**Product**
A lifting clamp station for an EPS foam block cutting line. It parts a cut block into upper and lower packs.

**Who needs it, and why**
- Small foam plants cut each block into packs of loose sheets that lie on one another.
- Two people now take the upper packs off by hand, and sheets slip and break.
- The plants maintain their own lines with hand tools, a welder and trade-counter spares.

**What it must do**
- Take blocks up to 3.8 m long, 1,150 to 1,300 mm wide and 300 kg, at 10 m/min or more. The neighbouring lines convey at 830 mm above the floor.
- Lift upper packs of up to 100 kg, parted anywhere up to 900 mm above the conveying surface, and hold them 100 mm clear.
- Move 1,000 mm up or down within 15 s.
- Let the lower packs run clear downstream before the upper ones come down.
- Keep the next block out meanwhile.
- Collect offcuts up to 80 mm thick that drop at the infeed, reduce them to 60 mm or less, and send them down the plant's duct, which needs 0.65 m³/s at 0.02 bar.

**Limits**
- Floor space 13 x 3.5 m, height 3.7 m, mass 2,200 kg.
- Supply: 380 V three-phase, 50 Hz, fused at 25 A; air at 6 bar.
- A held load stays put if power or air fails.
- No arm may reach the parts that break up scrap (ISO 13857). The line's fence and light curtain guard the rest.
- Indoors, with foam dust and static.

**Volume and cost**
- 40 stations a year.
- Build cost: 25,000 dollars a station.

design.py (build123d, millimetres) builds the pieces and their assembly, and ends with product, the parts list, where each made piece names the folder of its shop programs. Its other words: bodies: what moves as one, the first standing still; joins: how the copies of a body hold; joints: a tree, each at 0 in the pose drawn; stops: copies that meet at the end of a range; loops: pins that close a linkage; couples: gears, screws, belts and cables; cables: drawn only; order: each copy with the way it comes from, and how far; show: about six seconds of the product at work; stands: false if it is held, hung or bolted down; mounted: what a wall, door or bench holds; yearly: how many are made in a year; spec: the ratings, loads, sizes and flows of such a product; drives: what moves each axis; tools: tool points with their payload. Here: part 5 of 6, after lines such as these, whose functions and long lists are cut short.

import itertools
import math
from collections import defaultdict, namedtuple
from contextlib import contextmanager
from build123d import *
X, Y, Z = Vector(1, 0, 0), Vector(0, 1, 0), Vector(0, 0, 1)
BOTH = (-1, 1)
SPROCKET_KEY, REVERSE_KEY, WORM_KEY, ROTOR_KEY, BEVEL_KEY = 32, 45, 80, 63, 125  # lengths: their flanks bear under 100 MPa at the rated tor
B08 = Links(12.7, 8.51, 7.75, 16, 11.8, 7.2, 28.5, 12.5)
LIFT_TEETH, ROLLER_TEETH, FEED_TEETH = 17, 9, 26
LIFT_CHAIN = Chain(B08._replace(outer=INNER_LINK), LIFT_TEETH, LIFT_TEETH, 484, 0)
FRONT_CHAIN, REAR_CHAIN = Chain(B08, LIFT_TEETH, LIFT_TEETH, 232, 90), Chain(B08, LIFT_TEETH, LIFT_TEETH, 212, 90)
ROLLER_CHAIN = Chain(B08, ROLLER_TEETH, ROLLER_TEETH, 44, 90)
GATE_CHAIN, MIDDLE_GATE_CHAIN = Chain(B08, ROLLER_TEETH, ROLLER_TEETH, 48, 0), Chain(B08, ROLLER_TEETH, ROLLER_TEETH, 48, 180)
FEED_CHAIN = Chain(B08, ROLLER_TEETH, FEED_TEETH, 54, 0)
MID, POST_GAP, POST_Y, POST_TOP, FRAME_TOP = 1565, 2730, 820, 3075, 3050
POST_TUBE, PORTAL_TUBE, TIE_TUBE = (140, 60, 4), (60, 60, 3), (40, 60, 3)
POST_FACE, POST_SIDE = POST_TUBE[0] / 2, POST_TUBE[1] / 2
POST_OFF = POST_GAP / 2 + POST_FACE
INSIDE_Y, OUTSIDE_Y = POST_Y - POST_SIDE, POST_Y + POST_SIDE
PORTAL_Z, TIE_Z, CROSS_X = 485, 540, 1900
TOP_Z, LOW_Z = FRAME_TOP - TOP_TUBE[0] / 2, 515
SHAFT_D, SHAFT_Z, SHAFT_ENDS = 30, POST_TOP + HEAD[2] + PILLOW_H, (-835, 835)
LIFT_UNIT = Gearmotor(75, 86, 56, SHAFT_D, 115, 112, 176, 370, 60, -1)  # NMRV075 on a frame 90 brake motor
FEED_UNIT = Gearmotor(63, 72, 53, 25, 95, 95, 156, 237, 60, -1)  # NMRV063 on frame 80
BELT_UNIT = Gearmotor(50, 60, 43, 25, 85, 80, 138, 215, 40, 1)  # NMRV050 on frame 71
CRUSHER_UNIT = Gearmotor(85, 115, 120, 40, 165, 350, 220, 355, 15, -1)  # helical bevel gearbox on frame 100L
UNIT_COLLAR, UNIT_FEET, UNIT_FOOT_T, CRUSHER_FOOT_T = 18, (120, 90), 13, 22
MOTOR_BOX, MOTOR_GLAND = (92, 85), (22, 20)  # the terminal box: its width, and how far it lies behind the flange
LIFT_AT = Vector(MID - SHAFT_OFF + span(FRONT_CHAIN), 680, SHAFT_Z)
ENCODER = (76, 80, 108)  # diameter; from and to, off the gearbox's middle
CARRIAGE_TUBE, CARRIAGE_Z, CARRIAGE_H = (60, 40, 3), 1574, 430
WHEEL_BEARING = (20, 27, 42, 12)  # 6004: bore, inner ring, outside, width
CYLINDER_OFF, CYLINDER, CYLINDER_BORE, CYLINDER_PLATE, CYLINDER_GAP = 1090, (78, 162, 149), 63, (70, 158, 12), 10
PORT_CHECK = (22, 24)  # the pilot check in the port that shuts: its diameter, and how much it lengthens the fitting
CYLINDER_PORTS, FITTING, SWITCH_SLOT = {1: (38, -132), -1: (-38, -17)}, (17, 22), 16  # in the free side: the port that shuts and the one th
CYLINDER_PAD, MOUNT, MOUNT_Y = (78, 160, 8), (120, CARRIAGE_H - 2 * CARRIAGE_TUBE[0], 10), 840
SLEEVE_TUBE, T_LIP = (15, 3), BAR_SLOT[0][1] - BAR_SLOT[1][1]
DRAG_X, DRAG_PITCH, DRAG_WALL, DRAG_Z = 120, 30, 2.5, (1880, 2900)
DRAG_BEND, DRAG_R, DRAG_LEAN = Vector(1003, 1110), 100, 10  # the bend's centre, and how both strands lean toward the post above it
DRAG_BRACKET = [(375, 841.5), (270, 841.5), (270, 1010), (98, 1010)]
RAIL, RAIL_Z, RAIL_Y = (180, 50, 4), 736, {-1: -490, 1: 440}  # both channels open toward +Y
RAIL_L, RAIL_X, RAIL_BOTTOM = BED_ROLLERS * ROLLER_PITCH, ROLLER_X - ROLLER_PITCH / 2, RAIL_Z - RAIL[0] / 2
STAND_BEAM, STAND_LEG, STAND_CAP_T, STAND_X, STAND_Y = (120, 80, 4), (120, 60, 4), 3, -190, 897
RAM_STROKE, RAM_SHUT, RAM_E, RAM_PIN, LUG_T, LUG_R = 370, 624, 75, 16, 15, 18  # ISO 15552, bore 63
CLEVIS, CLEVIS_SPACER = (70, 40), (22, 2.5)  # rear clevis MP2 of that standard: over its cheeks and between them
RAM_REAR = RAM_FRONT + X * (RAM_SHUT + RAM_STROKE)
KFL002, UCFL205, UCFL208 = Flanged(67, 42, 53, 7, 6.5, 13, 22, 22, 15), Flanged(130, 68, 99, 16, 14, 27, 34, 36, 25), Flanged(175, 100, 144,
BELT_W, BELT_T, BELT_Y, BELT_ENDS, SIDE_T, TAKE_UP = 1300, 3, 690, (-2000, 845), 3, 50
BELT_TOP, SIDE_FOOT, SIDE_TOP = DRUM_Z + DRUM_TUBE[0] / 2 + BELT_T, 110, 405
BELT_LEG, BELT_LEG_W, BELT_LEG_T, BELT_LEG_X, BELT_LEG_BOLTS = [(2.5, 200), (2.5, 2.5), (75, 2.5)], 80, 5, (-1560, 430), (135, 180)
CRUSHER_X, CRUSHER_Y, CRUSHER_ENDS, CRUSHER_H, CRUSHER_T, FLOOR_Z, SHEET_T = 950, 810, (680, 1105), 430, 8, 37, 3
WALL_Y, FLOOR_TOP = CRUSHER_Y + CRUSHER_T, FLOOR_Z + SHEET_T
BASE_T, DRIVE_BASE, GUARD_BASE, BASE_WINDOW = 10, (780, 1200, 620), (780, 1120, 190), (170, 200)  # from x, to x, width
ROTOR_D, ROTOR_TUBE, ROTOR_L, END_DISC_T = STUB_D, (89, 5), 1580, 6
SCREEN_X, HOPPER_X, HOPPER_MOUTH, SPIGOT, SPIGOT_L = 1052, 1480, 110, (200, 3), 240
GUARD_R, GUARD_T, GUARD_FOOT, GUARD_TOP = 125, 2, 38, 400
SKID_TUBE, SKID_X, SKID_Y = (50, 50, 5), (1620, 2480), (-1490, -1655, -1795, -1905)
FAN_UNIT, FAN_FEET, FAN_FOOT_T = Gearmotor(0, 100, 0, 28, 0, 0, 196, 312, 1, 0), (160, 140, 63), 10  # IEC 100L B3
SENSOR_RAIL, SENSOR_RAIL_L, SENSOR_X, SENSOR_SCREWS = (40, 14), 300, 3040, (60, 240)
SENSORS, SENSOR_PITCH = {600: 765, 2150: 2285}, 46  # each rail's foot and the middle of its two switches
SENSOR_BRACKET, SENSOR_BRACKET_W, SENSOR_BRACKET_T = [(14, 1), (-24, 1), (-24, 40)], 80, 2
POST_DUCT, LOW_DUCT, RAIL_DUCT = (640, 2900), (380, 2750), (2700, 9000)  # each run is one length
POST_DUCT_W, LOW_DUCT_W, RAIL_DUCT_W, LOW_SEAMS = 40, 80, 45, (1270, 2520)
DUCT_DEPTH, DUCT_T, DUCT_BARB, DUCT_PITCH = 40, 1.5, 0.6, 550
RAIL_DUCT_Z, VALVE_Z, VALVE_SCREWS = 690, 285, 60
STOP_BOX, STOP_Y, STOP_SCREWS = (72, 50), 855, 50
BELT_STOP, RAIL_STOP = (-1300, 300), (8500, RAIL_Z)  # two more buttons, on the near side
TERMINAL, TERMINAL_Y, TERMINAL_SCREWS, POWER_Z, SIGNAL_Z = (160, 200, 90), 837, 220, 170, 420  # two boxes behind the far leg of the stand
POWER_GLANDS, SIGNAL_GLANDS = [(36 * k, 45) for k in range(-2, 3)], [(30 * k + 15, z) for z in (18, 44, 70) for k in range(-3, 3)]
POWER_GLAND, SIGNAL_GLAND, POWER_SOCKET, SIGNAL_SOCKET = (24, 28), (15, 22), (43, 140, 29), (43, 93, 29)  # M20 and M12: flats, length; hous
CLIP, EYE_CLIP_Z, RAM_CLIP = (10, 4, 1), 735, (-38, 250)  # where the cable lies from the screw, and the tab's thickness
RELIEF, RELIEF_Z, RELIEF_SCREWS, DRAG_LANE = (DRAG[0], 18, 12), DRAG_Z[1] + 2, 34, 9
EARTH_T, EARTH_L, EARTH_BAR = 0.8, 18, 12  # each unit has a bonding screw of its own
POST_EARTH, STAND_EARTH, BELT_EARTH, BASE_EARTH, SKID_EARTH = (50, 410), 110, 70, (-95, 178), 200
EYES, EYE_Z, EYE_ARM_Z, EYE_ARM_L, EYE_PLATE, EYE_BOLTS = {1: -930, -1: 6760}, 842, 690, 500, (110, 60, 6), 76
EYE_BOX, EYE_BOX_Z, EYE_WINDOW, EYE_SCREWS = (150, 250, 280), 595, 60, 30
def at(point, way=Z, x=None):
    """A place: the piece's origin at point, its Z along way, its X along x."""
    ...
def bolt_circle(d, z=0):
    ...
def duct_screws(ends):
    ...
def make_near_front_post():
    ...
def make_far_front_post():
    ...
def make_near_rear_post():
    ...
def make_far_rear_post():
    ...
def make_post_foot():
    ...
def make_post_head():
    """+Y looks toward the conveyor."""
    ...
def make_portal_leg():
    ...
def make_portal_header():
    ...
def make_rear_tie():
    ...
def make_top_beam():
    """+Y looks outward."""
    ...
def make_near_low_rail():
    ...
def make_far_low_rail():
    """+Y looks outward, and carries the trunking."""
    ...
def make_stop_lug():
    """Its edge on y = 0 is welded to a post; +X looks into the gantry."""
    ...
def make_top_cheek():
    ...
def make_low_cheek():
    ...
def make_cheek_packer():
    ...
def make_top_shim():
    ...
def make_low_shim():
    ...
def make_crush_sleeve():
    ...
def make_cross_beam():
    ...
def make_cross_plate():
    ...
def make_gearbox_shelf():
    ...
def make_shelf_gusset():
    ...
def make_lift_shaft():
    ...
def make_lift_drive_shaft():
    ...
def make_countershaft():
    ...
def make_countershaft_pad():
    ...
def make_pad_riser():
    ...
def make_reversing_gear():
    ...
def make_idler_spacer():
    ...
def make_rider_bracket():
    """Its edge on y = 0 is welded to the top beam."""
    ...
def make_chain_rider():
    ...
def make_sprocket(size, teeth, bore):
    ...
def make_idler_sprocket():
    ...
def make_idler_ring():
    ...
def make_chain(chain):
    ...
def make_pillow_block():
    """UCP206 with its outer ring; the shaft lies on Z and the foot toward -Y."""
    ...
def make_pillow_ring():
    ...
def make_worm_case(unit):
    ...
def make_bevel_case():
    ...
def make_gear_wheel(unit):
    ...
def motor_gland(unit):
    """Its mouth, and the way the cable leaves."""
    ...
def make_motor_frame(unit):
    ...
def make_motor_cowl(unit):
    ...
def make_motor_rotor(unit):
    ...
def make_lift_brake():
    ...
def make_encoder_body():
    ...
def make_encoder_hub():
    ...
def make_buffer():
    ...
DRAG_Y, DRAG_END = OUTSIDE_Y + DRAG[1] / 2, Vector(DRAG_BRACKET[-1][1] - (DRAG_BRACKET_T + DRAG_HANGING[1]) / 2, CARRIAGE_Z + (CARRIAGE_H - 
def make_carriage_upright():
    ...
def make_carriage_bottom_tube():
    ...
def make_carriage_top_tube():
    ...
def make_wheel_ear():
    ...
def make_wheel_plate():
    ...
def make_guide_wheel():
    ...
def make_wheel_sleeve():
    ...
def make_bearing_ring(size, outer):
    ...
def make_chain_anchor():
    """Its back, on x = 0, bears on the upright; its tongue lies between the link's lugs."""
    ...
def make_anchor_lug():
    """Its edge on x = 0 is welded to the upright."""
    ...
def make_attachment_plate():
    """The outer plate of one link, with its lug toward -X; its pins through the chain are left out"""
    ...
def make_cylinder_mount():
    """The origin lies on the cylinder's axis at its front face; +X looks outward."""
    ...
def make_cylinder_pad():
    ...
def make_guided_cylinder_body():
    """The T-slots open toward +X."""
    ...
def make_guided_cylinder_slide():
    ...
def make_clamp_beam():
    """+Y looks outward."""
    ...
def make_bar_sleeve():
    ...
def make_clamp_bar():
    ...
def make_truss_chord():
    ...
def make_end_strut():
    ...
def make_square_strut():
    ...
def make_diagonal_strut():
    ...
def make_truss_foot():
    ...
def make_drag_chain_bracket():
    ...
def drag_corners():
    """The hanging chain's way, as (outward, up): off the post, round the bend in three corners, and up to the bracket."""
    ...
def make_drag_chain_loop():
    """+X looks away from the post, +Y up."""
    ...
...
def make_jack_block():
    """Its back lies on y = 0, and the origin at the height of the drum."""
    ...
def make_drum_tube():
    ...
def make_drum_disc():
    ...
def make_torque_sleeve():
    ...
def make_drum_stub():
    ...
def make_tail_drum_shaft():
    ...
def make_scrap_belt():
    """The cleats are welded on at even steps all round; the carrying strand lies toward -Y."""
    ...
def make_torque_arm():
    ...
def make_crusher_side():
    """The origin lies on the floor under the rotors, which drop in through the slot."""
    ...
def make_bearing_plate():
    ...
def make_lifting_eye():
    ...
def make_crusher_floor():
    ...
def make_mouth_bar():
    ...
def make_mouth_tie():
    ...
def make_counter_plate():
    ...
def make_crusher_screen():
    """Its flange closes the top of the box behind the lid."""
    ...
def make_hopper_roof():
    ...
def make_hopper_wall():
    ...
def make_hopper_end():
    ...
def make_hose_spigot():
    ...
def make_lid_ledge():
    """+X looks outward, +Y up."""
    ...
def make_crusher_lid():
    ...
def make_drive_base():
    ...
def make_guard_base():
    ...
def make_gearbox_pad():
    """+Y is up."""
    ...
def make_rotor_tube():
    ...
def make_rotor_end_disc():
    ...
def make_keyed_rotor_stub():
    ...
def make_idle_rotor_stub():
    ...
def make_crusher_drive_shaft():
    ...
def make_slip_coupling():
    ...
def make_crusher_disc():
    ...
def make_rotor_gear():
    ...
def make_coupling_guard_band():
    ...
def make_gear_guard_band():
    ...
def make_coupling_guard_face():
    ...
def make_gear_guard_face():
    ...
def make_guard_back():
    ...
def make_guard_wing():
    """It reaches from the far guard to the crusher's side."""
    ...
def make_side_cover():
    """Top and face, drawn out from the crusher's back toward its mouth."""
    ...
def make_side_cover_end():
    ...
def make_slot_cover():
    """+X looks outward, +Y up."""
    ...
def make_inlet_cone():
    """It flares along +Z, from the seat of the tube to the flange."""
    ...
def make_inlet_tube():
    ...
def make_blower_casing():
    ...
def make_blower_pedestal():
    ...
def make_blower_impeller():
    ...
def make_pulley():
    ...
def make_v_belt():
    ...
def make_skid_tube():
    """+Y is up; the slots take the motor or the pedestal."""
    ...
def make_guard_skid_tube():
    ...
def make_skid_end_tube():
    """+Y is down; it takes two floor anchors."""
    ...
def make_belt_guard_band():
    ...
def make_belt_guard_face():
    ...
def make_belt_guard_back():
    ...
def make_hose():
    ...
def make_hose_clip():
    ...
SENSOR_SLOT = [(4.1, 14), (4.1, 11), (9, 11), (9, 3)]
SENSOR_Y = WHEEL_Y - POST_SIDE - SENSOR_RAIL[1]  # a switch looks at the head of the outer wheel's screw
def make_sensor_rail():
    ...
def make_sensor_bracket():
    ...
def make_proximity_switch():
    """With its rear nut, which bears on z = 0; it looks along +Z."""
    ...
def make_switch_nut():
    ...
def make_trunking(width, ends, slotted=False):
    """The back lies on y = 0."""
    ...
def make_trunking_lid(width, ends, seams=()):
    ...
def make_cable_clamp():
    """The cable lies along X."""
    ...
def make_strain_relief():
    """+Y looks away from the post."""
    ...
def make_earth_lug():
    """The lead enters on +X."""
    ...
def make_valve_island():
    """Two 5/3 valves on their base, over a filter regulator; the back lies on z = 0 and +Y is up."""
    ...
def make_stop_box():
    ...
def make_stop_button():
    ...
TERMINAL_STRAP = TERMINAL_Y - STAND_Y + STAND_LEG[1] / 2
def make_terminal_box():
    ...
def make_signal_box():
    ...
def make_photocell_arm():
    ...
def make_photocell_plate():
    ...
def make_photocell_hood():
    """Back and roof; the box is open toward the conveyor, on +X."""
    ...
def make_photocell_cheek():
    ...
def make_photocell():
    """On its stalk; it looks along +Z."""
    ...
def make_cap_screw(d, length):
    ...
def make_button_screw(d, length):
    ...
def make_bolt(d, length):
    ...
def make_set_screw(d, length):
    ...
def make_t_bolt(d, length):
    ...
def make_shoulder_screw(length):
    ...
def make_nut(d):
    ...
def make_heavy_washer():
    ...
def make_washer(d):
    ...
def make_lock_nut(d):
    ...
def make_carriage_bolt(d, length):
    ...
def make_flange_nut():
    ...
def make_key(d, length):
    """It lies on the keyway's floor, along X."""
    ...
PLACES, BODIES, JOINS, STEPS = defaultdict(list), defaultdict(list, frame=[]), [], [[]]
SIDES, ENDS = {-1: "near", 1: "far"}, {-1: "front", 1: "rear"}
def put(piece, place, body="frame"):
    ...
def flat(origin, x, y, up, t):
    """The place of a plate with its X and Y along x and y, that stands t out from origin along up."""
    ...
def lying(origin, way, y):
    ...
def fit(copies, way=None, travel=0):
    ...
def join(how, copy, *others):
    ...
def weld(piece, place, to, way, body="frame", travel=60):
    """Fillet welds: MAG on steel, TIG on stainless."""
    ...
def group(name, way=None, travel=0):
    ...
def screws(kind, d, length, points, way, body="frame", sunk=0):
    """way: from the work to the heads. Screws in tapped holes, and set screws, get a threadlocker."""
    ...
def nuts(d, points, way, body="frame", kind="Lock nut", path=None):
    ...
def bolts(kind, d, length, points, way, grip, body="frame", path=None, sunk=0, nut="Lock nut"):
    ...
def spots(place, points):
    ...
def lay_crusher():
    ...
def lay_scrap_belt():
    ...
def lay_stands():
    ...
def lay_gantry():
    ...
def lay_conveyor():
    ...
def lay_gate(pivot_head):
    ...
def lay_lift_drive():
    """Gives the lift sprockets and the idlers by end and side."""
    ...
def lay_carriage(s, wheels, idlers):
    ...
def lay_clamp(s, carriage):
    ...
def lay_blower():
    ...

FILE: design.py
def lay_controls():
    face = OUTSIDE_Y + SENSOR_RAIL[1]
    for foot, z in SENSORS.items():
        fit(put("Sensor rail", at((SENSOR_X, OUTSIDE_Y, foot), Z, X)), Y, 30)
        screws("Cap screw", 4, 8, [(SENSOR_X, OUTSIDE_Y + SENSOR_SLOT[-1][1], foot + up) for up in SENSOR_SCREWS], Y)
        fit(put("T-bolt M8x16", at((SENSOR_X, face - T_LIP, z), -Y, X)), Z, 200)
        fit(put("Sensor bracket", at((SENSOR_X, face, z - SENSOR_BRACKET_W / 2), Z, X)), Y, 30)
        nuts(8, [(SENSOR_X, face + 2, z)], Y, kind="Flange nut")
        seats = [Vector(SENSOR_X + SENSOR_BRACKET[1][0], face + SENSOR_Y, z + k * SENSOR_PITCH / 2) for k in BOTH]
        fit([put("Proximity switch", at(seat + X, -X, Z)) for seat in seats], X, 40)
        fit([put("Switch nut", at(seat - X, -X, Z)) for seat in seats], -X, 40)
    for piece, place, way, ends in (("Post trunking", lying((MID + POST_OFF + POST_FACE, POST_Y, POST_DUCT[0]), Z, X), X, POST_DUCT),
                                    ("Low trunking", lying((LOW_DUCT[0], OUTSIDE_Y, LOW_Z), X, Y), Y, LOW_DUCT),
                                    ("Rail trunking", lying((RAIL_DUCT[0], RAIL_Y[1] + RAIL[2], RAIL_DUCT_Z), X, Y), Y, RAIL_DUCT)):
        duct = fit(put(piece, place), way, 60)
        screws("Button screw", 4, 6, spots(place, [(0, DUCT_T, z - ends[0]) for z in duct_screws(ends)]), way, sunk=DUCT_DEPTH)
        fit(join("snap", put(f"{piece} lid", place), duct), way, 20)
    fit(put("Valve island", place := lying((MID - POST_OFF, OUTSIDE_Y, VALVE_Z), Y, Z)), Y, 30)
    screws("Cap screw", 5, 30, spots(place, [(0, k * VALVE_SCREWS / 2, 24) for k in BOTH]), Y)
    for place in (at((STAND_X, STOP_Y, RAIL_BOTTOM), Z, X), *[at((x, y, z), -Y, X) for (x, z), y in ((BELT_STOP, -BELT_Y - SIDE_T), (RAIL_STOP, RAIL_Y[-1]))]):
        fit([put("Stop box", place), put("Stop button", place * Pos(0, 0, STOP_BOX[1]))], way := Plane(place).z_dir, 30)
        screws("Cap screw", 4, 12, spots(place, [(k * STOP_SCREWS / 2, k * STOP_SCREWS / 2, 6) for k in BOTH]), way, sunk=STOP_BOX[1])
    for piece, z in (("Terminal box", POWER_Z), ("Signal box", SIGNAL_Z)):
        fit(put(piece, place := lying((STAND_X - STAND_LEG[0] / 2, TERMINAL_Y, z), -X, Z)), -X, 30)
        screws("Cap screw", 4, 8, spots(place, [(TERMINAL_STRAP, k * TERMINAL_SCREWS / 2, 4) for k in BOTH]), -X)
    for point, way, lead in (((STAND_X, STAND_Y, STAND_EARTH), Y, -Z), ((MID - POST_OFF + POST_EARTH[0], OUTSIDE_Y, POST_EARTH[1]), Y, -Z),
                             ((BELT_LEG_X[1], BELT_Y + SIDE_T + BELT_LEG_T, BELT_EARTH), Y, -X), ((CRUSHER_X + BASE_EARTH[0], WALL_Y + BASE_EARTH[1], BASE_T), Z, -X),
                             ((SKID_X[0] - SKID_TUBE[0] / 2, SKID_Y[0] + SKID_TUBE[0] / 2 + 10 - SKID_EARTH, SKID_TUBE[1]), Z, -X)):
        fit(put("Earth lug", at(point, way, lead)), way, 20)
        screws("Button screw", 4, 6, [Vector(point) + way * EARTH_T], way)
    for s, x in EYES.items():
        out, seat = Y * s, Vector(x, RAIL_Y[s] + RAIL[2] * (s > 0), EYE_ARM_Z)
        wall = seat + out * (EYE_PLATE[2] + EYE_ARM_L)
        with group(f"{SIDES[s]} photocell box", out, 100):
            foot = fit(put("Photocell plate", at(seat, out, X)))
            arm = weld("Photocell arm", at(seat + out * EYE_PLATE[2], out, X), [foot], out)
            corner = Vector(x, wall.Y + s * GUARD_T / 2, EYE_BOX_Z)
            hood = weld("Photocell hood", flat(corner - X * EYE_BOX[0] / 2, -out, Z, X, EYE_BOX[0]), [arm], out, travel=300)
            for e in BOTH:
                weld("Photocell cheek", flat(corner + X * e * EYE_BOX[0] / 2, -out, Z, X * e, GUARD_T), [hood], X * e)
        heads = [seat + out * EYE_PLATE[2] + X * e * EYE_BOLTS / 2 for e in BOTH]
        fit([put("Bolt M8x20", at(head, out)) for head in heads], out, 200)
        nuts(8, [head - out * (EYE_PLATE[2] + RAIL[2]) for head in heads], -out, kind="Nut")
        fit(put("Photocell", lying((x, wall.Y, EYE_Z), -out, Z)), -out, 300)
        screws("Cap screw", 4, 12, [(x, wall.Y + s * GUARD_T, EYE_Z + k * EYE_SCREWS / 2) for k in BOTH], out)
        clip = Vector(x - s * CLIP[0], wall.Y, EYE_CLIP_Z)
        fit(put("Cable clamp", lying(clip, -out, X * s)), -out, 300)
        bolts("Button screw", 4, 10, [clip - out * CLIP[2]], -out, CLIP[2] + GUARD_T, sunk=300)
    clip = Vector(STAND_X + RAM_CLIP[0], RAM_CLIP[1], RAIL_BOTTOM - STAND_BEAM[1])
    fit(put("Cable clamp", lying(clip, -Z, -X)), -Z, 20)
    screws("Button screw", 4, 6, [clip - Z * CLIP[2]], -Z)


lay_crusher()
lay_scrap_belt()
lay_stands()
lay_gantry()
lay_gate(lay_conveyor())
lift_wheels = lay_lift_drive()
for side_of_line in BOTH:
    lay_clamp(side_of_line, lay_carriage(side_of_line, *lift_wheels))
lay_blower()
lay_controls()


# ---------------------------------------------------------------- Cables and air lines
# The ties that hold them to the frame, the tees, and the fittings of valves and gate cylinder are left out
CABLES, BLACK, AIR = [], "black rubber", {-1: "#c8281e plastic", 1: "#2a62c8 plastic"}
Corner = namedtuple("Corner", "body point radius")


def on(body, *points, radius=None):
    return [Corner(body, Vector(point), radius) for point in points]


def cable(d, *corners, finish=BLACK):
    """Straight from corner to corner, each rounded to four diameters unless it has a radius of its own."""
    way = [corner if isinstance(corner, Corner) else on("frame", corner)[0] for corner in corners]
    legs = [b.point - a.point for a, b in zip(way, way[1:])]
    through = [(way[0].body, way[0].point, legs[0])]
    for corner, into, out in zip(way[1:], legs, legs[1:]):
        back = min((corner.radius or 4 * d) * math.tan(math.radians(into.get_angle(out)) / 2), 0.48 * into.length, 0.48 * out.length)
        through += [(corner.body, corner.point - into.normalized() * back, into), (corner.body, corner.point + out.normalized() * back, out)][back < 1:]
    through.append((way[-1].body, way[-1].point, legs[-1]))
    CABLES.append({"d": d, "finish": finish, "through": [[body, tuple(point), tuple(heading.normalized())] for body, point, heading in through]})


def gland(box, place, length, reach):
    """A gland's mouth, and the first corner of its cable."""
    return spots(PLACES[box][0], [(-TERMINAL[0] / 2 - length - out, *place) for out in (0, reach)])


def power(k, reach):
    return gland("Terminal box", POWER_GLANDS[k], POWER_GLAND[1], reach)


def signal(k, reach):
    return gland("Signal box", SIGNAL_GLANDS[k], SIGNAL_GLAND[1], reach)


def to_floor(lead, d):
    return (*lead, (lead[1].X, lead[1].Y, d / 2))


def motor_lead(name, unit, reach):
    mouth, way = motor_gland(unit)
    return spots(PLACES[f"{name} motor frame"][0], [mouth + way * reach, mouth])


def through_low_trunking(lead, depth, up):
    y, z = OUTSIDE_Y + depth, LOW_Z + up
    return (*lead, (LOW_DUCT[0] - 190, lead[1].Y, lead[1].Z), (LOW_DUCT[0] - 90, y + 20, z), (LOW_DUCT[0] - 20, y, z), (LOW_DUCT[1] + 30, y, z))


def through_rail_trunking(up):
    y, z = RAIL_Y[1] + RAIL[2] + 20, RAIL_DUCT_Z + up
    return (LOW_DUCT[1] + 30, OUTSIDE_Y, RAIL_BOTTOM - 35 + up), (RAIL_DUCT[0] - 150, y + 90, z), (RAIL_DUCT[0] - 90, y, z), (RAIL_DUCT[1] + 40, y, z)


def up_post_trunking(up, depth, across, top):
    x = MID + POST_OFF + POST_FACE + depth
    return (LOW_DUCT[1] + 110, OUTSIDE_Y + 34, LOW_Z + up), (x, OUTSIDE_Y + 34, LOW_Z + up), (x, POST_Y + across, POST_DUCT[0] - 55), (x, POST_Y + across, top)


def lay_motor_cables():
    beam, post = TOP_Z - 45, MID + POST_OFF + POST_FACE
    entry = motor_lead("Lift", LIFT_UNIT, OUTSIDE_Y + 7 - LIFT_AT.Y - MOTOR_BOX[0] / 2 - MOTOR_GLAND[1])
    cable(12, *through_low_trunking(power(4, 90), 15, -28), *up_post_trunking(-28, 11, -9, beam - 10), (post + 11, OUTSIDE_Y + 34, beam + 45), (LOW_DUCT[1], OUTSIDE_Y + 34, beam), (LOW_DUCT[1] - 150, OUTSIDE_Y + 7, beam),
          (entry[0].X, OUTSIDE_Y + 7, beam), *entry)
    x, y = LIFT_AT.X + 130, LIFT_AT.Y - sum(ENCODER[1:]) / 2
    cable(6, *through_low_trunking(signal(6, 70), 28, -28), *up_post_trunking(-14, 29, -9, beam - 20), (post + 29, OUTSIDE_Y + 46, beam + 15), (LOW_DUCT[1], OUTSIDE_Y + 46, beam + 15), (LOW_DUCT[1] - 150, OUTSIDE_Y + 4, beam + 15),
          (x + 80, OUTSIDE_Y + 4, beam + 15), (x, OUTSIDE_Y + 20, beam + 15), (x, OUTSIDE_Y + 20, beam - 25), (x, y, beam - 25), (x, y, SHAFT_Z), (LIFT_AT.X + ENCODER[0] / 2, y, SHAFT_Z))
    y = RAIL_Y[1] + RAIL[1] + 54
    cable(10, *through_low_trunking(power(3, 110), 20, 28), *through_rail_trunking(0), (RAIL_DUCT[1] + 70, y, RAIL_DUCT_Z), (RAIL_DUCT[1] + 70, y, 420), *motor_lead("Feed", FEED_UNIT, 180))
    entry, lead = motor_lead("Belt", BELT_UNIT, 90), power(0, 70)
    cable(10, *lead, (lead[1].X - 150, lead[1].Y, 5), (entry[0].X, lead[1].Y, 5), *entry)
    entry, lead = motor_lead("Crusher", CRUSHER_UNIT, 190), power(1, 115)
    cable(12, *to_floor(lead, 12), (HOPPER_X + 70, lead[1].Y, 6), (HOPPER_X + 70, -850, 6), (entry[0].X + 20, entry[0].Y + 80, 6), *entry)
    entry, lead = motor_lead("Blower", FAN_UNIT, 180), power(2, 140)
    cable(10, *to_floor(lead, 10), (HOPPER_X + 95, lead[1].Y, 5), (HOPPER_X + 95, -850, 5), (entry[0].X - 100, SKID_Y[0] + 130, 5), *entry)


def lay_sensor_cables():
    for k, switch in enumerate(PLACES["Proximity switch"]):
        tail = spots(switch, [(0, 0, -73), (0, 0, -40)])
        lane = through_low_trunking(signal(7 + k, 70), 12 + 16 * (k % 2), 14 * (k // 2) - 7)
        if k < 2:
            cable(5, *lane, (LOW_DUCT[1] + 110, OUTSIDE_Y + 46, LOW_Z + 8 * k), (tail[0].X + 12 * k, OUTSIDE_Y + 46, LOW_Z + 8 * k), tail[0] + X * 12 * k, tail[1])
        else:
            z, depth = POST_DUCT[0] + 20 + 40 * round((tail[0].Z - POST_DUCT[0] - 20) / 40), 20 + 6 * (k % 2)
            *way, out = up_post_trunking(14 * (k - 1), depth, 4, z)
            cable(5, *lane, *way, out, (out[0], tail[0].Y, z), tail[1])
    for s, lead in ((1, signal(12, 100)), (-1, signal(14, 171))):
        foot = spots(PLACES["Photocell"][s < 0], [(0, -EYE_SCREWS / 2 - 7, 7)])[0]
        floor = [(foot.X - 120, foot.Y + 330, 3), (foot.X - 120, lead[1].Y, 3)] if s < 0 else [(foot.X + 150, foot.Y, 3), (foot.X + 400, lead[1].Y, 3)]
        clip = spots(PLACES["Cable clamp"][s < 0], [(0, *CLIP[:2])])[0]
        cable(6, foot, clip + Z * 20, clip - Z * 20, foot + Vector(45, 0, -125), *on("frame", foot + Vector(45, 0, -500), radius=400), *floor, *to_floor(lead, 6)[::-1])
    barrel_side, lead = Vector(RAM_REAR.X - 280, RAM_E / 2 - 2, RAM_REAR.Z), signal(16, 50)
    clip = spots(PLACES["Cable clamp"][2], [(0, *CLIP[:2])])[0]
    cable(6, *lead, lead[1] - X * 160, (lead[1].X - 160, BELT_Y + 80, SIDE_TOP + 70), clip + Y * 60, clip - Y * 50, (barrel_side.X, 150, SIDE_TOP + 90), *on("gate cylinder", barrel_side + Y * 50, barrel_side))
    for k, (end, s) in enumerate(itertools.product(BOTH, BOTH)):
        plug, lead = spots(PLACES["Valve island"][0], [(s * 28, end * 68, 76)])[0], signal(k, 55)
        cable(5, *lead, (plug.X, lead[1].Y, plug.Z), plug)

def lay_stop_cables():
    stand, belt, rail = [spots(place, [(0, side * (STOP_BOX[0] / 2 + out), STOP_BOX[1] / 2) for out in (0, 98)]) for place, side in zip(PLACES["Stop box"], (1, -1, -1))]
    lead = signal(17, 50)
    cable(6, *stand, (lead[1].X, lead[1].Y, stand[1].Z - 70), *lead[::-1])
    lead = signal(13, 135)
    cable(6, *to_floor(lead, 6), (belt[0].X, lead[1].Y, 3), *to_floor(belt, 6)[::-1])
    x, y = RAIL_DUCT[1] + 55, RAIL_Y[1] + RAIL[1] + 35
    cable(6, *through_low_trunking(signal(11, 70), 12, 17), *through_rail_trunking(12), (x, y, RAIL_DUCT_Z + 12), (x, y, rail[1].Z), (rail[0].X, RAIL_Y[1] - 60, rail[1].Z), *rail[::-1])


def lay_earth_leads():
    """From the terminal box's bar to stand, gantry, belt, crusher and blower."""
    ends = [spots(lug, [(EARTH_L + 35, 0, 3), (EARTH_L, 0, 3)]) for lug in PLACES["Earth lug"]]
    floor = [[(STAND_X, 985, 2)], [(ends[1][0].X, 1000, 2), ends[1][0] + Vector(0, 45, -25)], [(300, 1015, 2), (300, ends[2][0].Y + 50, BELT_EARTH)],
             [(650, 1030, 2), ends[3][0] - X * 50],
             [(HOPPER_X + 50, 1045, 2), (HOPPER_X + 50, ends[4][0].Y + 90, 2)]]
    for k, (way, end) in enumerate(zip(floor, ends)):
        start = spots(PLACES["Terminal box"][0], [(17 * k - 34, -TERMINAL[1] / 2 - EARTH_BAR, 40)])[0]
        x = start.X - 50 - 8 * k
        cable(4, start, start - Z * 45, (x, start.Y, 2), (x, way[0][1], 2), *way, *end, finish="#7aa82a plastic")


def cylinder_lead(n, k, lane):
    """From under the carriage's top tube to the free side of a guided cylinder: a fitting, or for k = 0 the reed switches' slot."""
    place = PLACES["Guided cylinder body"][n]
    y, z = CYLINDER_PORTS.get(k, (SWITCH_SLOT, -CYLINDER[2] / 2))
    check = PORT_CHECK[1] * (k > 0)
    mouth, inward = spots(place, [(-CYLINDER[0] / 2 - FITTING[1] * abs(k) - check, y, z)])[0], -Plane(place).x_dir
    turn = place.position + inward * (110 + 8 * k + check)
    return Vector(turn.X, *lane) + inward * 70, Vector(turn.X, *lane) - Z * 25, Vector(turn.X, mouth.Y, mouth.Z), mouth


def pilot_lead(n):
    """From the fitting that opens a guided cylinder to the check in the port that shuts it."""
    (y, z), (low, front) = CYLINDER_PORTS[1], CYLINDER_PORTS[-1]
    x = -CYLINDER[0] / 2 - FITTING[1] * 0.75
    return spots(PLACES["Guided cylinder body"][n], [(x, low, front - (FITTING[0] - 4) / 2), (x, low, z), (x, y - PORT_CHECK[0] / 2, z)])


def lay_air_lines():
    for s, body in zip(BOTH, ("lift", "far lift")):
        for n in (0, 1):
            cable(4, *on(body, *pilot_lead(n + 2 * (s > 0))), finish=AIR[-1])
        for k in (-1, 0, 1):  # two air lines, and between them the cable of the reed switches
            x, lane, d, finish = DRAG_X + k * DRAG_LANE, PORTAL_TUBE[1] / 2 + k * 8 + s * 12, 6 if k else 5, AIR.get(k, BLACK)
            port = spots(PLACES["Valve island"][0], [(28 + s * 7, k * 18, 58)])[0]
            lead = signal(4 + (s > 0), 55)
            start = (port, port + Y * 40, (lane, port.Y + 40, VALVE_Z + 130)) if k else (*lead, (lane, lead[1].Y, lead[1].Z))
            over = [(lane, OUTSIDE_Y + 16, FRAME_TOP + 16), (lane, -OUTSIDE_Y - 16, FRAME_TOP + 16), (lane, -OUTSIDE_Y - 16, DRAG_Z[1] + 75)] if s < 0 else [(lane, OUTSIDE_Y + 5, DRAG_Z[1] + 42)]
            hanging = on(body, *[(x, s * corner.X, corner.Y) for corner in drag_corners()], radius=DRAG_R)
            under = s * (POST_Y + 8 * k), DRAG_END.Y - CARRIAGE_TUBE[0] / 2 - 4
            front, rear = [cylinder_lead(n + 2 * (s > 0), k, under) for n in (0, 1)]
            past = s * (MOUNT_Y + MOUNT[0] / 2 + 16 + 8 * k), under[1] - 40
            across = [(x, s * (DRAG_END.X - 12), DRAG_END.Y + 55 - 8 * k), (DRAG_BRACKET[1][0] + 30, s * (DRAG_END.X - 45), DRAG_END.Y + 40 - 8 * k), (DRAG_BRACKET[0][0] + 20, *past), (front[-1].X - 60, *past)]
            cable(d, *start, (lane, OUTSIDE_Y + 5, PORTAL_Z + 125), *over, (x, s * DRAG_Y, DRAG_Z[1] + 42), (x, s * DRAG_Y, DRAG_Z[0] + DRAG_PITCH), *hanging,
                  *on(body, *across, front[0] - X * 40, *rear), finish=finish)
            cable(d, *on(body, *front), finish=finish)
    for k, reach in zip(BOTH, (505, 50)):
        port, inlet = spots(PLACES["Valve island"][0], [(-28, k * 18, 58)])[0], Vector(RAM_REAR.X - reach, RAM_E / 2, RAM_REAR.Z)
        cable(8, port, port + Y * (75 + 6 * k), (-45 + 6 * k, port.Y + 75, SIDE_TOP), (-45 + 6 * k, BELT_Y + 80, SIDE_TOP + 60), (inlet.X, 220, SIDE_TOP + 80 + 6 * k),
              *on("gate cylinder", inlet + Y * 60, inlet), finish=AIR[k])


lay_motor_cables()
lay_sensor_cables()
lay_stop_cables()
lay_earth_leads()
lay_air_lines()


def copies(piece, shape):
    return [shape.moved(place) for place in PLACES[piece]]


if __name__ == "__main__":
    assembly = Compound(children=[
        *copies("Crusher floor", make_crusher_floor()),  # Crusher floor
        *copies("Crusher side", make_crusher_side()),  # Crusher side
        *copies("Counter plate", make_counter_plate()),  # Counter plate
        *copies("Crusher screen", make_crusher_screen()),  # Crusher screen
        *copies("Hopper wall", make_hopper_wall()),  # Hopper wall
        *copies("Hopper roof", make_hopper_roof()),  # Hopper roof
        *copies("Hopper end", make_hopper_end()),  # Hopper end
        *copies("Hose spigot", make_hose_spigot()),  # Hose spigot
        *copies("Mouth bar", make_mouth_bar()),  # Mouth bar
        *copies("Mouth tie", make_mouth_tie()),  # Mouth tie
        *copies("Drive base", make_drive_base()),  # Drive base
        *copies("Guard base", make_guard_base()),  # Guard base
        *copies("Gearbox pad", make_gearbox_pad()),  # Gearbox pad
        *copies("Rotor tube", make_rotor_tube()),  # Rotor tube
        *copies("Crusher disc", make_crusher_disc()),  # Crusher disc
        *copies("Keyed rotor stub", make_keyed_rotor_stub()),  # Keyed rotor stub
        *copies("Rotor end disc", make_rotor_end_disc()),  # Rotor end disc
        *copies("Idle rotor stub", make_idle_rotor_stub()),  # Idle rotor stub
        *copies("Bearing plate", make_bearing_plate()),  # Bearing plate
        *copies("Lifting eye", make_lifting_eye()),  # Lifting eye
        *copies("Rotor bearing housing", make_flange_bearing(UCFL208)),  # Rotor bearing housing
        *copies("Rotor bearing ring", make_flange_ring(UCFL208)),  # Rotor bearing ring
        *copies("Lid ledge", make_lid_ledge()),  # Lid ledge
        *copies("Slot cover", make_slot_cover()),  # Slot cover
        *copies("Side cover", make_side_cover()),  # Side cover
        *copies("Side cover end", make_side_cover_end()),  # Side cover end
        *copies("Rotor gear", make_rotor_gear()),  # Rotor gear
        *copies("Crusher lid", make_crusher_lid()),  # Crusher lid
        *copies("Slip coupling", make_slip_coupling()),  # Slip coupling
        *copies("Crusher drive shaft", make_crusher_drive_shaft()),  # Crusher drive shaft
        *copies("Crusher gear case", make_bevel_case()),  # Crusher gear case
        *copies("Crusher motor frame", make_motor_frame(CRUSHER_UNIT)),  # Crusher motor frame
        *copies("Crusher motor cowl", make_motor_cowl(CRUSHER_UNIT)),  # Crusher motor cowl
        *copies("Crusher motor rotor", make_motor_rotor(CRUSHER_UNIT)),  # Crusher motor rotor
        *copies("Crusher output wheel", make_gear_wheel(CRUSHER_UNIT)),  # Crusher output wheel
        *copies("Guard wing", make_guard_wing()),  # Guard wing
        *copies("Coupling guard band", make_coupling_guard_band()),  # Coupling guard band
        *copies("Coupling guard face", make_coupling_guard_face()),  # Coupling guard face
        *copies("Guard back", make_guard_back()),  # Guard back
        *copies("Gear guard band", make_gear_guard_band()),  # Gear guard band
        *copies("Gear guard face", make_gear_guard_face()),  # Gear guard face
        *copies("Far belt side", make_far_belt_side()),  # Far belt side
        *copies("Belt bed", make_belt_bed()),  # Belt bed
        *copies("Belt rib", make_belt_rib()),  # Belt rib
        *copies("Belt leg", make_belt_leg()),  # Belt leg
        *copies("Tail drum shaft", make_tail_drum_shaft()),  # Tail drum shaft
        *copies("Drum disc", make_drum_disc()),  # Drum disc
        *copies("Drum tube", make_drum_tube()),  # Drum tube
        *copies("Drum stub", make_drum_stub()),  # Drum stub
        *copies("Scrap belt", make_scrap_belt()),  # Scrap belt
        *copies("Near belt side", make_near_belt_side()),  # Near belt side
        *copies("Drum bearing housing", make_flange_bearing(UCFL205)),  # Drum bearing housing
        *copies("Drum bearing ring", make_flange_ring(UCFL205)),  # Drum bearing ring
        *copies("Jack block", make_jack_block()),  # Jack block
        *copies("Belt gear case", make_worm_case(BELT_UNIT)),  # Belt gear case
        *copies("Belt motor frame", make_motor_frame(BELT_UNIT)),  # Belt motor frame
        *copies("Belt motor cowl", make_motor_cowl(BELT_UNIT)),  # Belt motor cowl
        *copies("Belt motor rotor", make_motor_rotor(BELT_UNIT)),  # Belt motor rotor
        *copies("Belt output wheel", make_gear_wheel(BELT_UNIT)),  # Belt output wheel
        *copies("Torque arm", make_torque_arm()),  # Torque arm
        *copies("Torque sleeve", make_torque_sleeve()),  # Torque sleeve
        *copies("Belt skirt", make_belt_skirt()),  # Belt skirt
        *copies("Skirt bar", make_skirt_bar()),  # Skirt bar
        *copies("Tail cover", make_tail_cover()),  # Tail cover
        *copies("Belt tray", make_belt_tray()),  # Belt tray
        *copies("Belt hood", make_belt_hood()),  # Belt hood
        *copies("Entry hood", make_entry_hood()),  # Entry hood
        *copies("Mouth guard", make_mouth_guard()),  # Mouth guard
        *copies("Stand beam", make_stand_beam()),  # Stand beam
        *copies("Stand cap", make_stand_cap()),  # Stand cap
        *copies("Stand leg", make_stand_leg()),  # Stand leg
        *copies("Stand foot", make_stand_foot()),  # Stand foot
        *copies("Stand lug", make_stand_lug()),  # Stand lug
        *copies("Conveyor leg", make_conveyor_leg()),  # Conveyor leg
        *copies("Conveyor tie", make_conveyor_tie()),  # Conveyor tie
        *copies("Leg foot", make_leg_foot()),  # Leg foot
        *copies("Leg cap", make_leg_cap()),  # Leg cap
        *copies("Portal header", make_portal_header()),  # Portal header
        *copies("Portal leg", make_portal_leg()),  # Portal leg
        *copies("Near front post", make_near_front_post()),  # Near front post
        *copies("Post foot", make_post_foot()),  # Post foot
        *copies("Stop lug", make_stop_lug()),  # Stop lug
        *copies("Crush sleeve", make_crush_sleeve()),  # Crush sleeve
        *copies("Post head", make_post_head()),  # Post head
        *copies("Far front post", make_far_front_post()),  # Far front post
        *copies("Top beam", make_top_beam()),  # Top beam
        *copies("Top cheek", make_top_cheek()),  # Top cheek
        *copies("Cheek packer", make_cheek_packer()),  # Cheek packer
        *copies("Near low rail", make_near_low_rail()),  # Near low rail
        *copies("Low cheek", make_low_cheek()),  # Low cheek
        *copies("Gearbox shelf", make_gearbox_shelf()),  # Gearbox shelf
        *copies("Shelf gusset", make_shelf_gusset()),  # Shelf gusset
        *copies("Pad riser", make_pad_riser()),  # Pad riser
        *copies("Countershaft pad", make_countershaft_pad()),  # Countershaft pad
        *copies("Rider bracket", make_rider_bracket()),  # Rider bracket
        *copies("Far low rail", make_far_low_rail()),  # Far low rail
        *copies("Near rear post", make_near_rear_post()),  # Near rear post
        *copies("Rear tie", make_rear_tie()),  # Rear tie
        *copies("Rail chair", make_rail_chair()),  # Rail chair
        *copies("Far rear post", make_far_rear_post()),  # Far rear post
        *copies("Top shim", make_top_shim()),  # Top shim
        *copies("Low shim", make_low_shim()),  # Low shim
        *copies("Cross beam", make_cross_beam()),  # Cross beam
        *copies("Cross plate", make_cross_plate()),  # Cross plate
        *copies("Far infeed rail", make_far_infeed_rail()),  # Far infeed rail
        *copies("Pivot plate", make_pivot_plate()),  # Pivot plate
        *copies("Roller tube", make_roller_tube()),  # Roller tube
        *copies("Roller head", make_roller_head()),  # Roller head
        *copies("Roller head ring", make_roller_head_ring()),  # Roller head ring
        *copies("Roller cap", make_roller_cap()),  # Roller cap
        *copies("Roller cap ring", make_roller_cap_ring()),  # Roller cap ring
        *copies("Roller axle", make_roller_axle()),  # Roller axle
        *copies("Near infeed rail", make_near_infeed_rail()),  # Near infeed rail
        *copies("Far outfeed rail", make_far_outfeed_rail()),  # Far outfeed rail
        *copies("Near outfeed rail", make_near_outfeed_rail()),  # Near outfeed rail
        *copies("Axle stay", make_axle_stay()),  # Axle stay
        *copies("Splice plate", make_splice_plate()),  # Splice plate
        *copies("Feed shaft", make_feed_shaft()),  # Feed shaft
        *copies("Feed gear case", make_worm_case(FEED_UNIT)),  # Feed gear case
        *copies("Feed motor frame", make_motor_frame(FEED_UNIT)),  # Feed motor frame
        *copies("Feed motor cowl", make_motor_cowl(FEED_UNIT)),  # Feed motor cowl
        *copies("Feed motor rotor", make_motor_rotor(FEED_UNIT)),  # Feed motor rotor
        *copies("Feed output wheel", make_gear_wheel(FEED_UNIT)),  # Feed output wheel
        *copies("Feed plate", make_feed_plate()),  # Feed plate
        *copies("Torque limiter", make_torque_limiter()),  # Torque limiter
        *copies("Feed chain", make_chain(FEED_CHAIN)),  # Feed chain
        *copies("Feed guard band", make_feed_guard_band()),  # Feed guard band
        *copies("Feed guard cheek", make_feed_guard_cheek()),  # Feed guard cheek
        *copies("Roller chain", make_chain(ROLLER_CHAIN)),  # Roller chain
        *copies("Gate cross tube", make_gate_cross_tube()),  # Gate cross tube
        *copies("Gate lug", make_gate_lug()),  # Gate lug
        *copies("Gate lever", make_gate_lever()),  # Gate lever
        *copies("Gate arm", make_gate_arm()),  # Gate arm
        *copies("Gate bearing housing", make_flange_bearing(KFL002)),  # Gate bearing housing
        *copies("Gate bearing ring", make_flange_ring(KFL002)),  # Gate bearing ring
        *copies("Gate roller tube", make_gate_roller_tube()),  # Gate roller tube
        *copies("Gate roller axle", make_gate_roller_axle()),  # Gate roller axle
        *copies("Gate spacer", make_gate_spacer()),  # Gate spacer
        *copies("Arm sleeve", make_arm_sleeve()),  # Arm sleeve
        *copies("Collar", make_collar()),  # Collar
        *copies("Pivot axle", make_pivot_axle()),  # Pivot axle
        *copies("Gate chain", make_chain(GATE_CHAIN)),  # Gate chain
        *copies("Middle gate chain", make_chain(MIDDLE_GATE_CHAIN)),  # Middle gate chain
        *copies("Gate cylinder barrel", make_gate_cylinder_barrel()),  # Gate cylinder barrel
        *copies("Gate cylinder rod", make_gate_cylinder_rod()),  # Gate cylinder rod
        *copies("Clevis spacer", make_clevis_spacer()),  # Clevis spacer
        *copies("Clevis screw", make_shoulder_screw(CLEVIS[0])),  # Clevis screw
        *copies("Shoulder screw", make_shoulder_screw(2 * RAM_PIN)),  # Shoulder screw
        *copies("Lift shaft", make_lift_shaft()),  # Lift shaft
        *copies("Pillow block", make_pillow_block()),  # Pillow block
        *copies("Pillow block ring", make_pillow_ring()),  # Pillow block ring
        *copies("Lift sprocket", make_sprocket(B08, LIFT_TEETH, SHAFT_D)),  # Lift sprocket
        *copies("Heavy washer", make_heavy_washer()),  # Heavy washer
        *copies("Chain rider", make_chain_rider()),  # Chain rider
        *copies("Lift drive shaft", make_lift_drive_shaft()),  # Lift drive shaft
        *copies("Lift gear case", make_worm_case(LIFT_UNIT)),  # Lift gear case
        *copies("Lift motor frame", make_motor_frame(LIFT_UNIT)),  # Lift motor frame
        *copies("Lift motor cowl", make_motor_cowl(LIFT_UNIT)),  # Lift motor cowl
        *copies("Lift brake", make_lift_brake()),  # Lift brake
        *copies("Lift motor rotor", make_motor_rotor(LIFT_UNIT)),  # Lift motor rotor
        *copies("Lift output wheel", make_gear_wheel(LIFT_UNIT)),  # Lift output wheel
        *copies("Encoder body", make_encoder_body()),  # Encoder body
        *copies("Encoder hub", make_encoder_hub()),  # Encoder hub
        *copies("Countershaft", make_countershaft()),  # Countershaft
        *copies("Reversing gear", make_reversing_gear()),  # Reversing gear
        *copies("Front drive chain", make_chain(FRONT_CHAIN)),  # Front drive chain
        *copies("Rear drive chain", make_chain(REAR_CHAIN)),  # Rear drive chain
        *copies("Idler spacer", make_idler_spacer()),  # Idler spacer
        *copies("Idler sprocket", make_idler_sprocket()),  # Idler sprocket
        *copies("Idler ring", make_idler_ring()),  # Idler ring
        *copies("Carriage bottom tube", make_carriage_bottom_tube()),  # Carriage bottom tube
        *copies("Cylinder mount", make_cylinder_mount()),  # Cylinder mount
        *copies("Carriage top tube", make_carriage_top_tube()),  # Carriage top tube
        *copies("Carriage upright", make_carriage_upright()),  # Carriage upright
        *copies("Anchor lug", make_anchor_lug()),  # Anchor lug
        *copies("Wheel ear", make_wheel_ear()),  # Wheel ear
        *copies("Wheel plate", make_wheel_plate()),  # Wheel plate
        *copies("Chain anchor", make_chain_anchor()),  # Chain anchor
        *copies("Guide wheel", make_guide_wheel()),  # Guide wheel
        *copies("Wheel bearing inner ring", make_bearing_ring(WHEEL_BEARING, False)),  # Wheel bearing inner ring
        *copies("Wheel bearing outer ring", make_bearing_ring(WHEEL_BEARING, True)),  # Wheel bearing outer ring
        *copies("Wheel sleeve", make_wheel_sleeve()),  # Wheel sleeve
        *copies("Lift chain", make_chain(LIFT_CHAIN)),  # Lift chain
        *copies("Attachment plate", make_attachment_plate()),  # Attachment plate
        *copies("Buffer", make_buffer()),  # Buffer
        *copies("Drag chain bracket", make_drag_chain_bracket()),  # Drag chain bracket
        *copies("Drag chain loop", make_drag_chain_loop()),  # Drag chain loop
        *copies("Drag chain run", make_drag_chain_run()),  # Drag chain run
        *copies("Strain relief", make_strain_relief()),  # Strain relief
        *copies("Guided cylinder body", make_guided_cylinder_body()),  # Guided cylinder body
        *copies("Guided cylinder slide", make_guided_cylinder_slide()),  # Guided cylinder slide
        *copies("Clamp beam", make_clamp_beam()),  # Clamp beam
        *copies("Cylinder pad", make_cylinder_pad()),  # Cylinder pad
        *copies("Bar sleeve", make_bar_sleeve()),  # Bar sleeve
        *copies("Clamp bar", make_clamp_bar()),  # Clamp bar
        *copies("Truss chord", make_truss_chord()),  # Truss chord
        *copies("End strut", make_end_strut()),  # End strut
        *copies("Truss foot", make_truss_foot()),  # Truss foot
        *copies("Square strut", make_square_strut()),  # Square strut
        *copies("Diagonal strut", make_diagonal_strut()),  # Diagonal strut
        *copies("Hose", make_hose()),  # Hose
        *copies("Hose clip", make_hose_clip()),  # Hose clip
        *copies("Skid end tube", make_skid_end_tube()),  # Skid end tube
        *copies("Skid tube", make_skid_tube()),  # Skid tube
        *copies("Guard skid tube", make_guard_skid_tube()),  # Guard skid tube
        *copies("Blower casing", make_blower_casing()),  # Blower casing
        *copies("Inlet cone", make_inlet_cone()),  # Inlet cone
        *copies("Inlet tube", make_inlet_tube()),  # Inlet tube
        *copies("Blower pedestal", make_blower_pedestal()),  # Blower pedestal
        *copies("Blower impeller", make_blower_impeller()),  # Blower impeller
        *copies("Blower motor frame", make_motor_frame(FAN_UNIT)),  # Blower motor frame
        *copies("Blower motor cowl", make_motor_cowl(FAN_UNIT)),  # Blower motor cowl
        *copies("Blower motor rotor", make_motor_rotor(FAN_UNIT)),  # Blower motor rotor
        *copies("Pulley", make_pulley()),  # Pulley
        *copies("V-belt", make_v_belt()),  # V-belt
        *copies("Belt guard band", make_belt_guard_band()),  # Belt guard band
        *copies("Belt guard face", make_belt_guard_face()),  # Belt guard face
        *copies("Belt guard back", make_belt_guard_back()),  # Belt guard back
        *copies("Sensor rail", make_sensor_rail()),  # Sensor rail
        *copies("Sensor bracket", make_sensor_bracket()),  # Sensor bracket
        *copies("Proximity switch", make_proximity_switch()),  # Proximity switch
        *copies("Switch nut", make_switch_nut()),  # Switch nut
        *copies("Post trunking", make_trunking(POST_DUCT_W, POST_DUCT, slotted=True)),  # Post trunking
        *copies("Post trunking lid", make_trunking_lid(POST_DUCT_W, POST_DUCT)),  # Post trunking lid
        *copies("Low trunking", make_trunking(LOW_DUCT_W, LOW_DUCT)),  # Low trunking
        *copies("Low trunking lid", make_trunking_lid(LOW_DUCT_W, LOW_DUCT, LOW_SEAMS)),  # Low trunking lid
        *copies("Rail trunking", make_trunking(RAIL_DUCT_W, RAIL_DUCT)),  # Rail trunking
        *copies("Rail trunking lid", make_trunking_lid(RAIL_DUCT_W, RAIL_DUCT)),  # Rail trunking lid
        *copies("Valve island", make_valve_island()),  # Valve island
        *copies("Stop box", make_stop_box()),  # Stop box
        *copies("Stop button", make_stop_button()),  # Stop button
        *copies("Terminal box", make_terminal_box()),  # Terminal box
        *copies("Signal box", make_signal_box()),  # Signal box
        *copies("Earth lug", make_earth_lug()),  # Earth lug
        *copies("Photocell plate", make_photocell_plate()),  # Photocell plate
        *copies("Photocell arm", make_photocell_arm()),  # Photocell arm
        *copies("Photocell hood", make_photocell_hood()),  # Photocell hood
        *copies("Photocell cheek", make_photocell_cheek()),  # Photocell cheek
        *copies("Photocell", make_photocell()),  # Photocell
        *copies("Cable clamp", make_cable_clamp()),  # Cable clamp
        *copies("Set screw M6x8", make_set_screw(6, 8)),  # Set screw M6x8
        *copies("Bolt M14x50", make_bolt(14, 50)),  # Bolt M14x50
        *copies("Lock nut M14", make_lock_nut(14)),  # Lock nut M14
        *copies("Key 12x8x63", make_key(ROTOR_D, ROTOR_KEY)),  # Key 12x8x63
        *copies("Key 12x8x125", make_key(ROTOR_D, BEVEL_KEY)),  # Key 12x8x125
        *copies("Button screw M8x10", make_button_screw(8, 10)),  # Button screw M8x10
        *copies("Bolt M12x40", make_bolt(12, 40)),  # Bolt M12x40
        *copies("Button screw M8x12", make_button_screw(8, 12)),  # Button screw M8x12
        *copies("Bolt M12x35", make_bolt(12, 35)),  # Bolt M12x35
        *copies("Bolt M8x16", make_bolt(8, 16)),  # Bolt M8x16
        *copies("Nut M8", make_nut(8)),  # Nut M8
        *copies("Bolt M14x35", make_bolt(14, 35)),  # Bolt M14x35
        *copies("Cap screw M8x45", make_cap_screw(8, 45)),  # Cap screw M8x45
        *copies("Lock nut M8", make_lock_nut(8)),  # Lock nut M8
        *copies("Nut M10", make_nut(10)),  # Nut M10
        *copies("Bolt M10x100", make_bolt(10, 100)),  # Bolt M10x100
        *copies("Key 8x7x32", make_key(SHAFT_D, SPROCKET_KEY)),  # Key 8x7x32
        *copies("Key 8x7x45", make_key(SHAFT_D, REVERSE_KEY)),  # Key 8x7x45
        *copies("Key 8x7x80", make_key(SHAFT_D, WORM_KEY)),  # Key 8x7x80
        *copies("Cap screw M8x20", make_cap_screw(8, 20)),  # Cap screw M8x20
        *copies("Bolt M10x80", make_bolt(10, 80)),  # Bolt M10x80
        *copies("Lock nut M10", make_lock_nut(10)),  # Lock nut M10
        *copies("Button screw M6x12", make_button_screw(6, 12)),  # Button screw M6x12
        *copies("Nut M6", make_nut(6)),  # Nut M6
        *copies("Button screw M6x16", make_button_screw(6, 16)),  # Button screw M6x16
        *copies("Lock nut M6", make_lock_nut(6)),  # Lock nut M6
        *copies("Cap screw M12x90", make_cap_screw(12, 90)),  # Cap screw M12x90
        *copies("Cap screw M12x100", make_cap_screw(12, 100)),  # Cap screw M12x100
        *copies("Nut M12", make_nut(12)),  # Nut M12
        *copies("Cap screw M12x25", make_cap_screw(12, 25)),  # Cap screw M12x25

        *copies("Button screw M8x16", make_button_screw(8, 16)),  # Button screw M8x16
        *copies("Cap screw M10x20", make_cap_screw(10, 20)),  # Cap screw M10x20
        *copies("Cap screw M10x25", make_cap_screw(10, 25)),  # Cap screw M10x25
        *copies("Bolt M10x25", make_bolt(10, 25)),  # Bolt M10x25
        *copies("Button screw M6x20", make_button_screw(6, 20)),  # Button screw M6x20
        *copies("Lock nut M12", make_lock_nut(12)),  # Lock nut M12
        *copies("Cap screw M8x40", make_cap_screw(8, 40)),  # Cap screw M8x40
        *copies("Cap screw M8x30", make_cap_screw(8, 30)),  # Cap screw M8x30
        *copies("Bolt M10x50", make_bolt(10, 50)),  # Bolt M10x50
        *copies("Bolt M10x35", make_bolt(10, 35)),  # Bolt M10x35
        *copies("Washer M8", make_washer(8)),  # Washer M8
        *copies("Washer M10", make_washer(10)),  # Washer M10
        *copies("Washer M12", make_washer(12)),  # Washer M12
        *copies("Cap screw M12x80", make_cap_screw(12, 80)),  # Cap screw M12x80
        *copies("Cap screw M4x25", make_cap_screw(4, 25)),  # Cap screw M4x25
        *copies("Lock nut M4", make_lock_nut(4)),  # Lock nut M4
        *copies("Cap screw M4x8", make_cap_screw(4, 8)),  # Cap screw M4x8
        *copies("T-bolt M8x75", make_t_bolt(8, 75)),  # T-bolt M8x75
        *copies("Flange nut M8", make_flange_nut()),  # Flange nut M8
        *copies("Cap screw M6x20", make_cap_screw(6, 20)),  # Cap screw M6x20
        *copies("Carriage bolt M10x30", make_carriage_bolt(10, 30)),  # Carriage bolt M10x30
        *copies("Button screw M5x8", make_button_screw(5, 8)),  # Button screw M5x8
        *copies("T-bolt M8x16", make_t_bolt(8, 16)),  # T-bolt M8x16
        *copies("Button screw M4x6", make_button_screw(4, 6)),  # Button screw M4x6
        *copies("Cap screw M5x30", make_cap_screw(5, 30)),  # Cap screw M5x30
        *copies("Cap screw M4x12", make_cap_screw(4, 12)),  # Cap screw M4x12
        *copies("Bolt M8x20", make_bolt(8, 20)),  # Bolt M8x20
        *copies("Button screw M4x10", make_button_screw(4, 10)),  # Button screw M4x10
    ])


def made(names, material, finish):
    return {name: {"folder": name.lower().replace(" ", "_"), "material": material, "finish": finish} for name in names.split(", ")}


def tapped(d, points, way, depth, male=False, pitch=None):
    pitch = pitch or {4: 0.7, 6: 1, 8: 1.25, 10: 1.5, 12: 1.75}[d]
    return [{"male": male, "d": d, "pitch": pitch, "from": tuple(Vector(p)), "to": tuple(Vector(p) + way * depth)} for p in points]


def grub(z, bore, outside):
    return tapped(6, [(0, outside / 2, z)], -Y, (outside - bore) / 2)


def bought(name, finish, grams, material="steel", threads=None, **more):
    return {"bought": name, "material": material, "finish": finish, "grams": grams, **({"threads": threads} if threads else {}), **more}


def gearmotor_pieces(name, unit, label, paint, cowl, grams):
    holes_in_case = [] if unit == CRUSHER_UNIT else [t for s in BOTH for t in tapped(8, bolt_circle(unit.circle, s * unit.half), Z * -s, 16)]
    return {f"{name} gear case": bought(label, paint, grams[0], "cast iron" if unit == CRUSHER_UNIT else "aluminium", holes_in_case),
            f"{name} output wheel": bought(label, "steel", grams[1], threads=grub(unit.half + UNIT_COLLAR / 2, unit.bore, unit.bore + 17)),
            f"{name} motor frame": bought(label, paint, grams[2], "aluminium"), f"{name} motor rotor": bought(label, "steel", grams[3]), f"{name} motor cowl": bought(label, cowl, grams[4])}


def bearing_pieces(name, size, label, finish, grams):
    return {f"{name} housing": bought(label, finish, grams[0], "cast iron"), f"{name} ring": bought(label, "bright steel", grams[1], threads=grub(size.reach - 4.5, size.bore, size.ring))}


def chain_piece(spec, finish="blackened steel"):
    return bought(f"roller chain 08B-1, {spec.count} pitches", finish, round(spec.count * 8.9))


BLUE, YELLOW, NAVY, SILVER, GREY = "#1668b4 paint", "#e6b012 paint", "#1c3596 paint", "#b9bcbf paint", "#8d9294 paint"
S235, S355, C45, STAINLESS, FREE_CUTTING = "mild steel S235", "structural steel S355", "steel C45", "stainless steel 304", "free-cutting steel 11SMnPb30"
STANDARDS = {"Cap screw": ("ISO4762", "blackened steel"), "Button screw": ("ISO7380", "zinc steel"), "Bolt": ("ISO4017", "zinc steel"), "Set screw": ("ISO4026", "blackened steel"),
             "Nut": ("ISO4032", "zinc steel"), "Lock nut": ("ISO10511", "zinc steel"), "Washer": ("ISO7089", "blackened steel")}
LIFT_MOTOR = "worm gearbox NMRV075 60:1, bore 30, 200 N m, with brake motor 90S, 1.1 kW, 1400 rpm, 380 V, spring brake 16 N m"
FAN_MOTOR, BLOWER = "IEC foot motor 100L B3, 3 kW, 2880 rpm, 380 V", "belt-driven centrifugal conveying blower with bearing pedestal, wheel 390, inlet flange 380"
GUIDED, RAM = "twin-guide air cylinder 63 x 100, long guide rods 25, with push-in fittings, a pilot check with hand vent in the closing port, and reed switches, 1870 N at 6 bar", "ISO 15552 air cylinder 63 x 370, cushioned, with rear clevis MP2, rod fork and reed switches, 1870 N at 6 bar"
HEAD_UNIT, CAP_UNIT = "conveyor roller head for tube 60 x 1.5: double sprocket 08B, 9 teeth, with ball bearing 6002-2RS and distance bush", "conveyor roller end cup for tube 60 x 1.5 with ball bearing 6002-2RS and distance bush"
PILLOW, IDLER, ENCODER_UNIT = "pillow block UCP206, shaft 30", "idler sprocket 08B, 17 teeth, with sealed ball bearing, bore 12", "hollow-shaft incremental encoder, bore 30, 1024 pulses, 24 V"
STOP_STATION, DRAG_CHAIN = "emergency stop station, two opening contacts, 24 V", "drag chain of PA6, pitch 30, bend radius 100, with its two end connectors"

PIECES = {
    **made("Near front post, Far front post, Near rear post, Far rear post, Post foot, Post head, Portal leg, Portal header, Rear tie, Top beam, Near low rail, Far low rail, Top cheek, Low cheek, "
           "Cross beam, Cross plate, Gearbox shelf, Shelf gusset, Countershaft pad, Pad riser, Near infeed rail, Far infeed rail, Near outfeed rail, Far outfeed rail, Splice plate, Pivot plate, "
           "Leg cap, Rail chair, Conveyor leg, Conveyor tie, Leg foot, Stand beam, Stand cap, Stand leg, Stand foot, Stand lug, Feed plate, Belt leg, Torque arm, Crusher side, "
           "Crusher floor, Mouth bar, Mouth tie, Mouth guard, Hopper roof, Hopper wall, Hopper end, Hose spigot, Counter plate, Crusher screen, Bearing plate, Lifting eye, Lid ledge, "
           "Drive base, Guard base, Gearbox pad, Cheek packer, Crush sleeve, Rider bracket, Axle stay, Side cover, Side cover end", S235, BLUE),
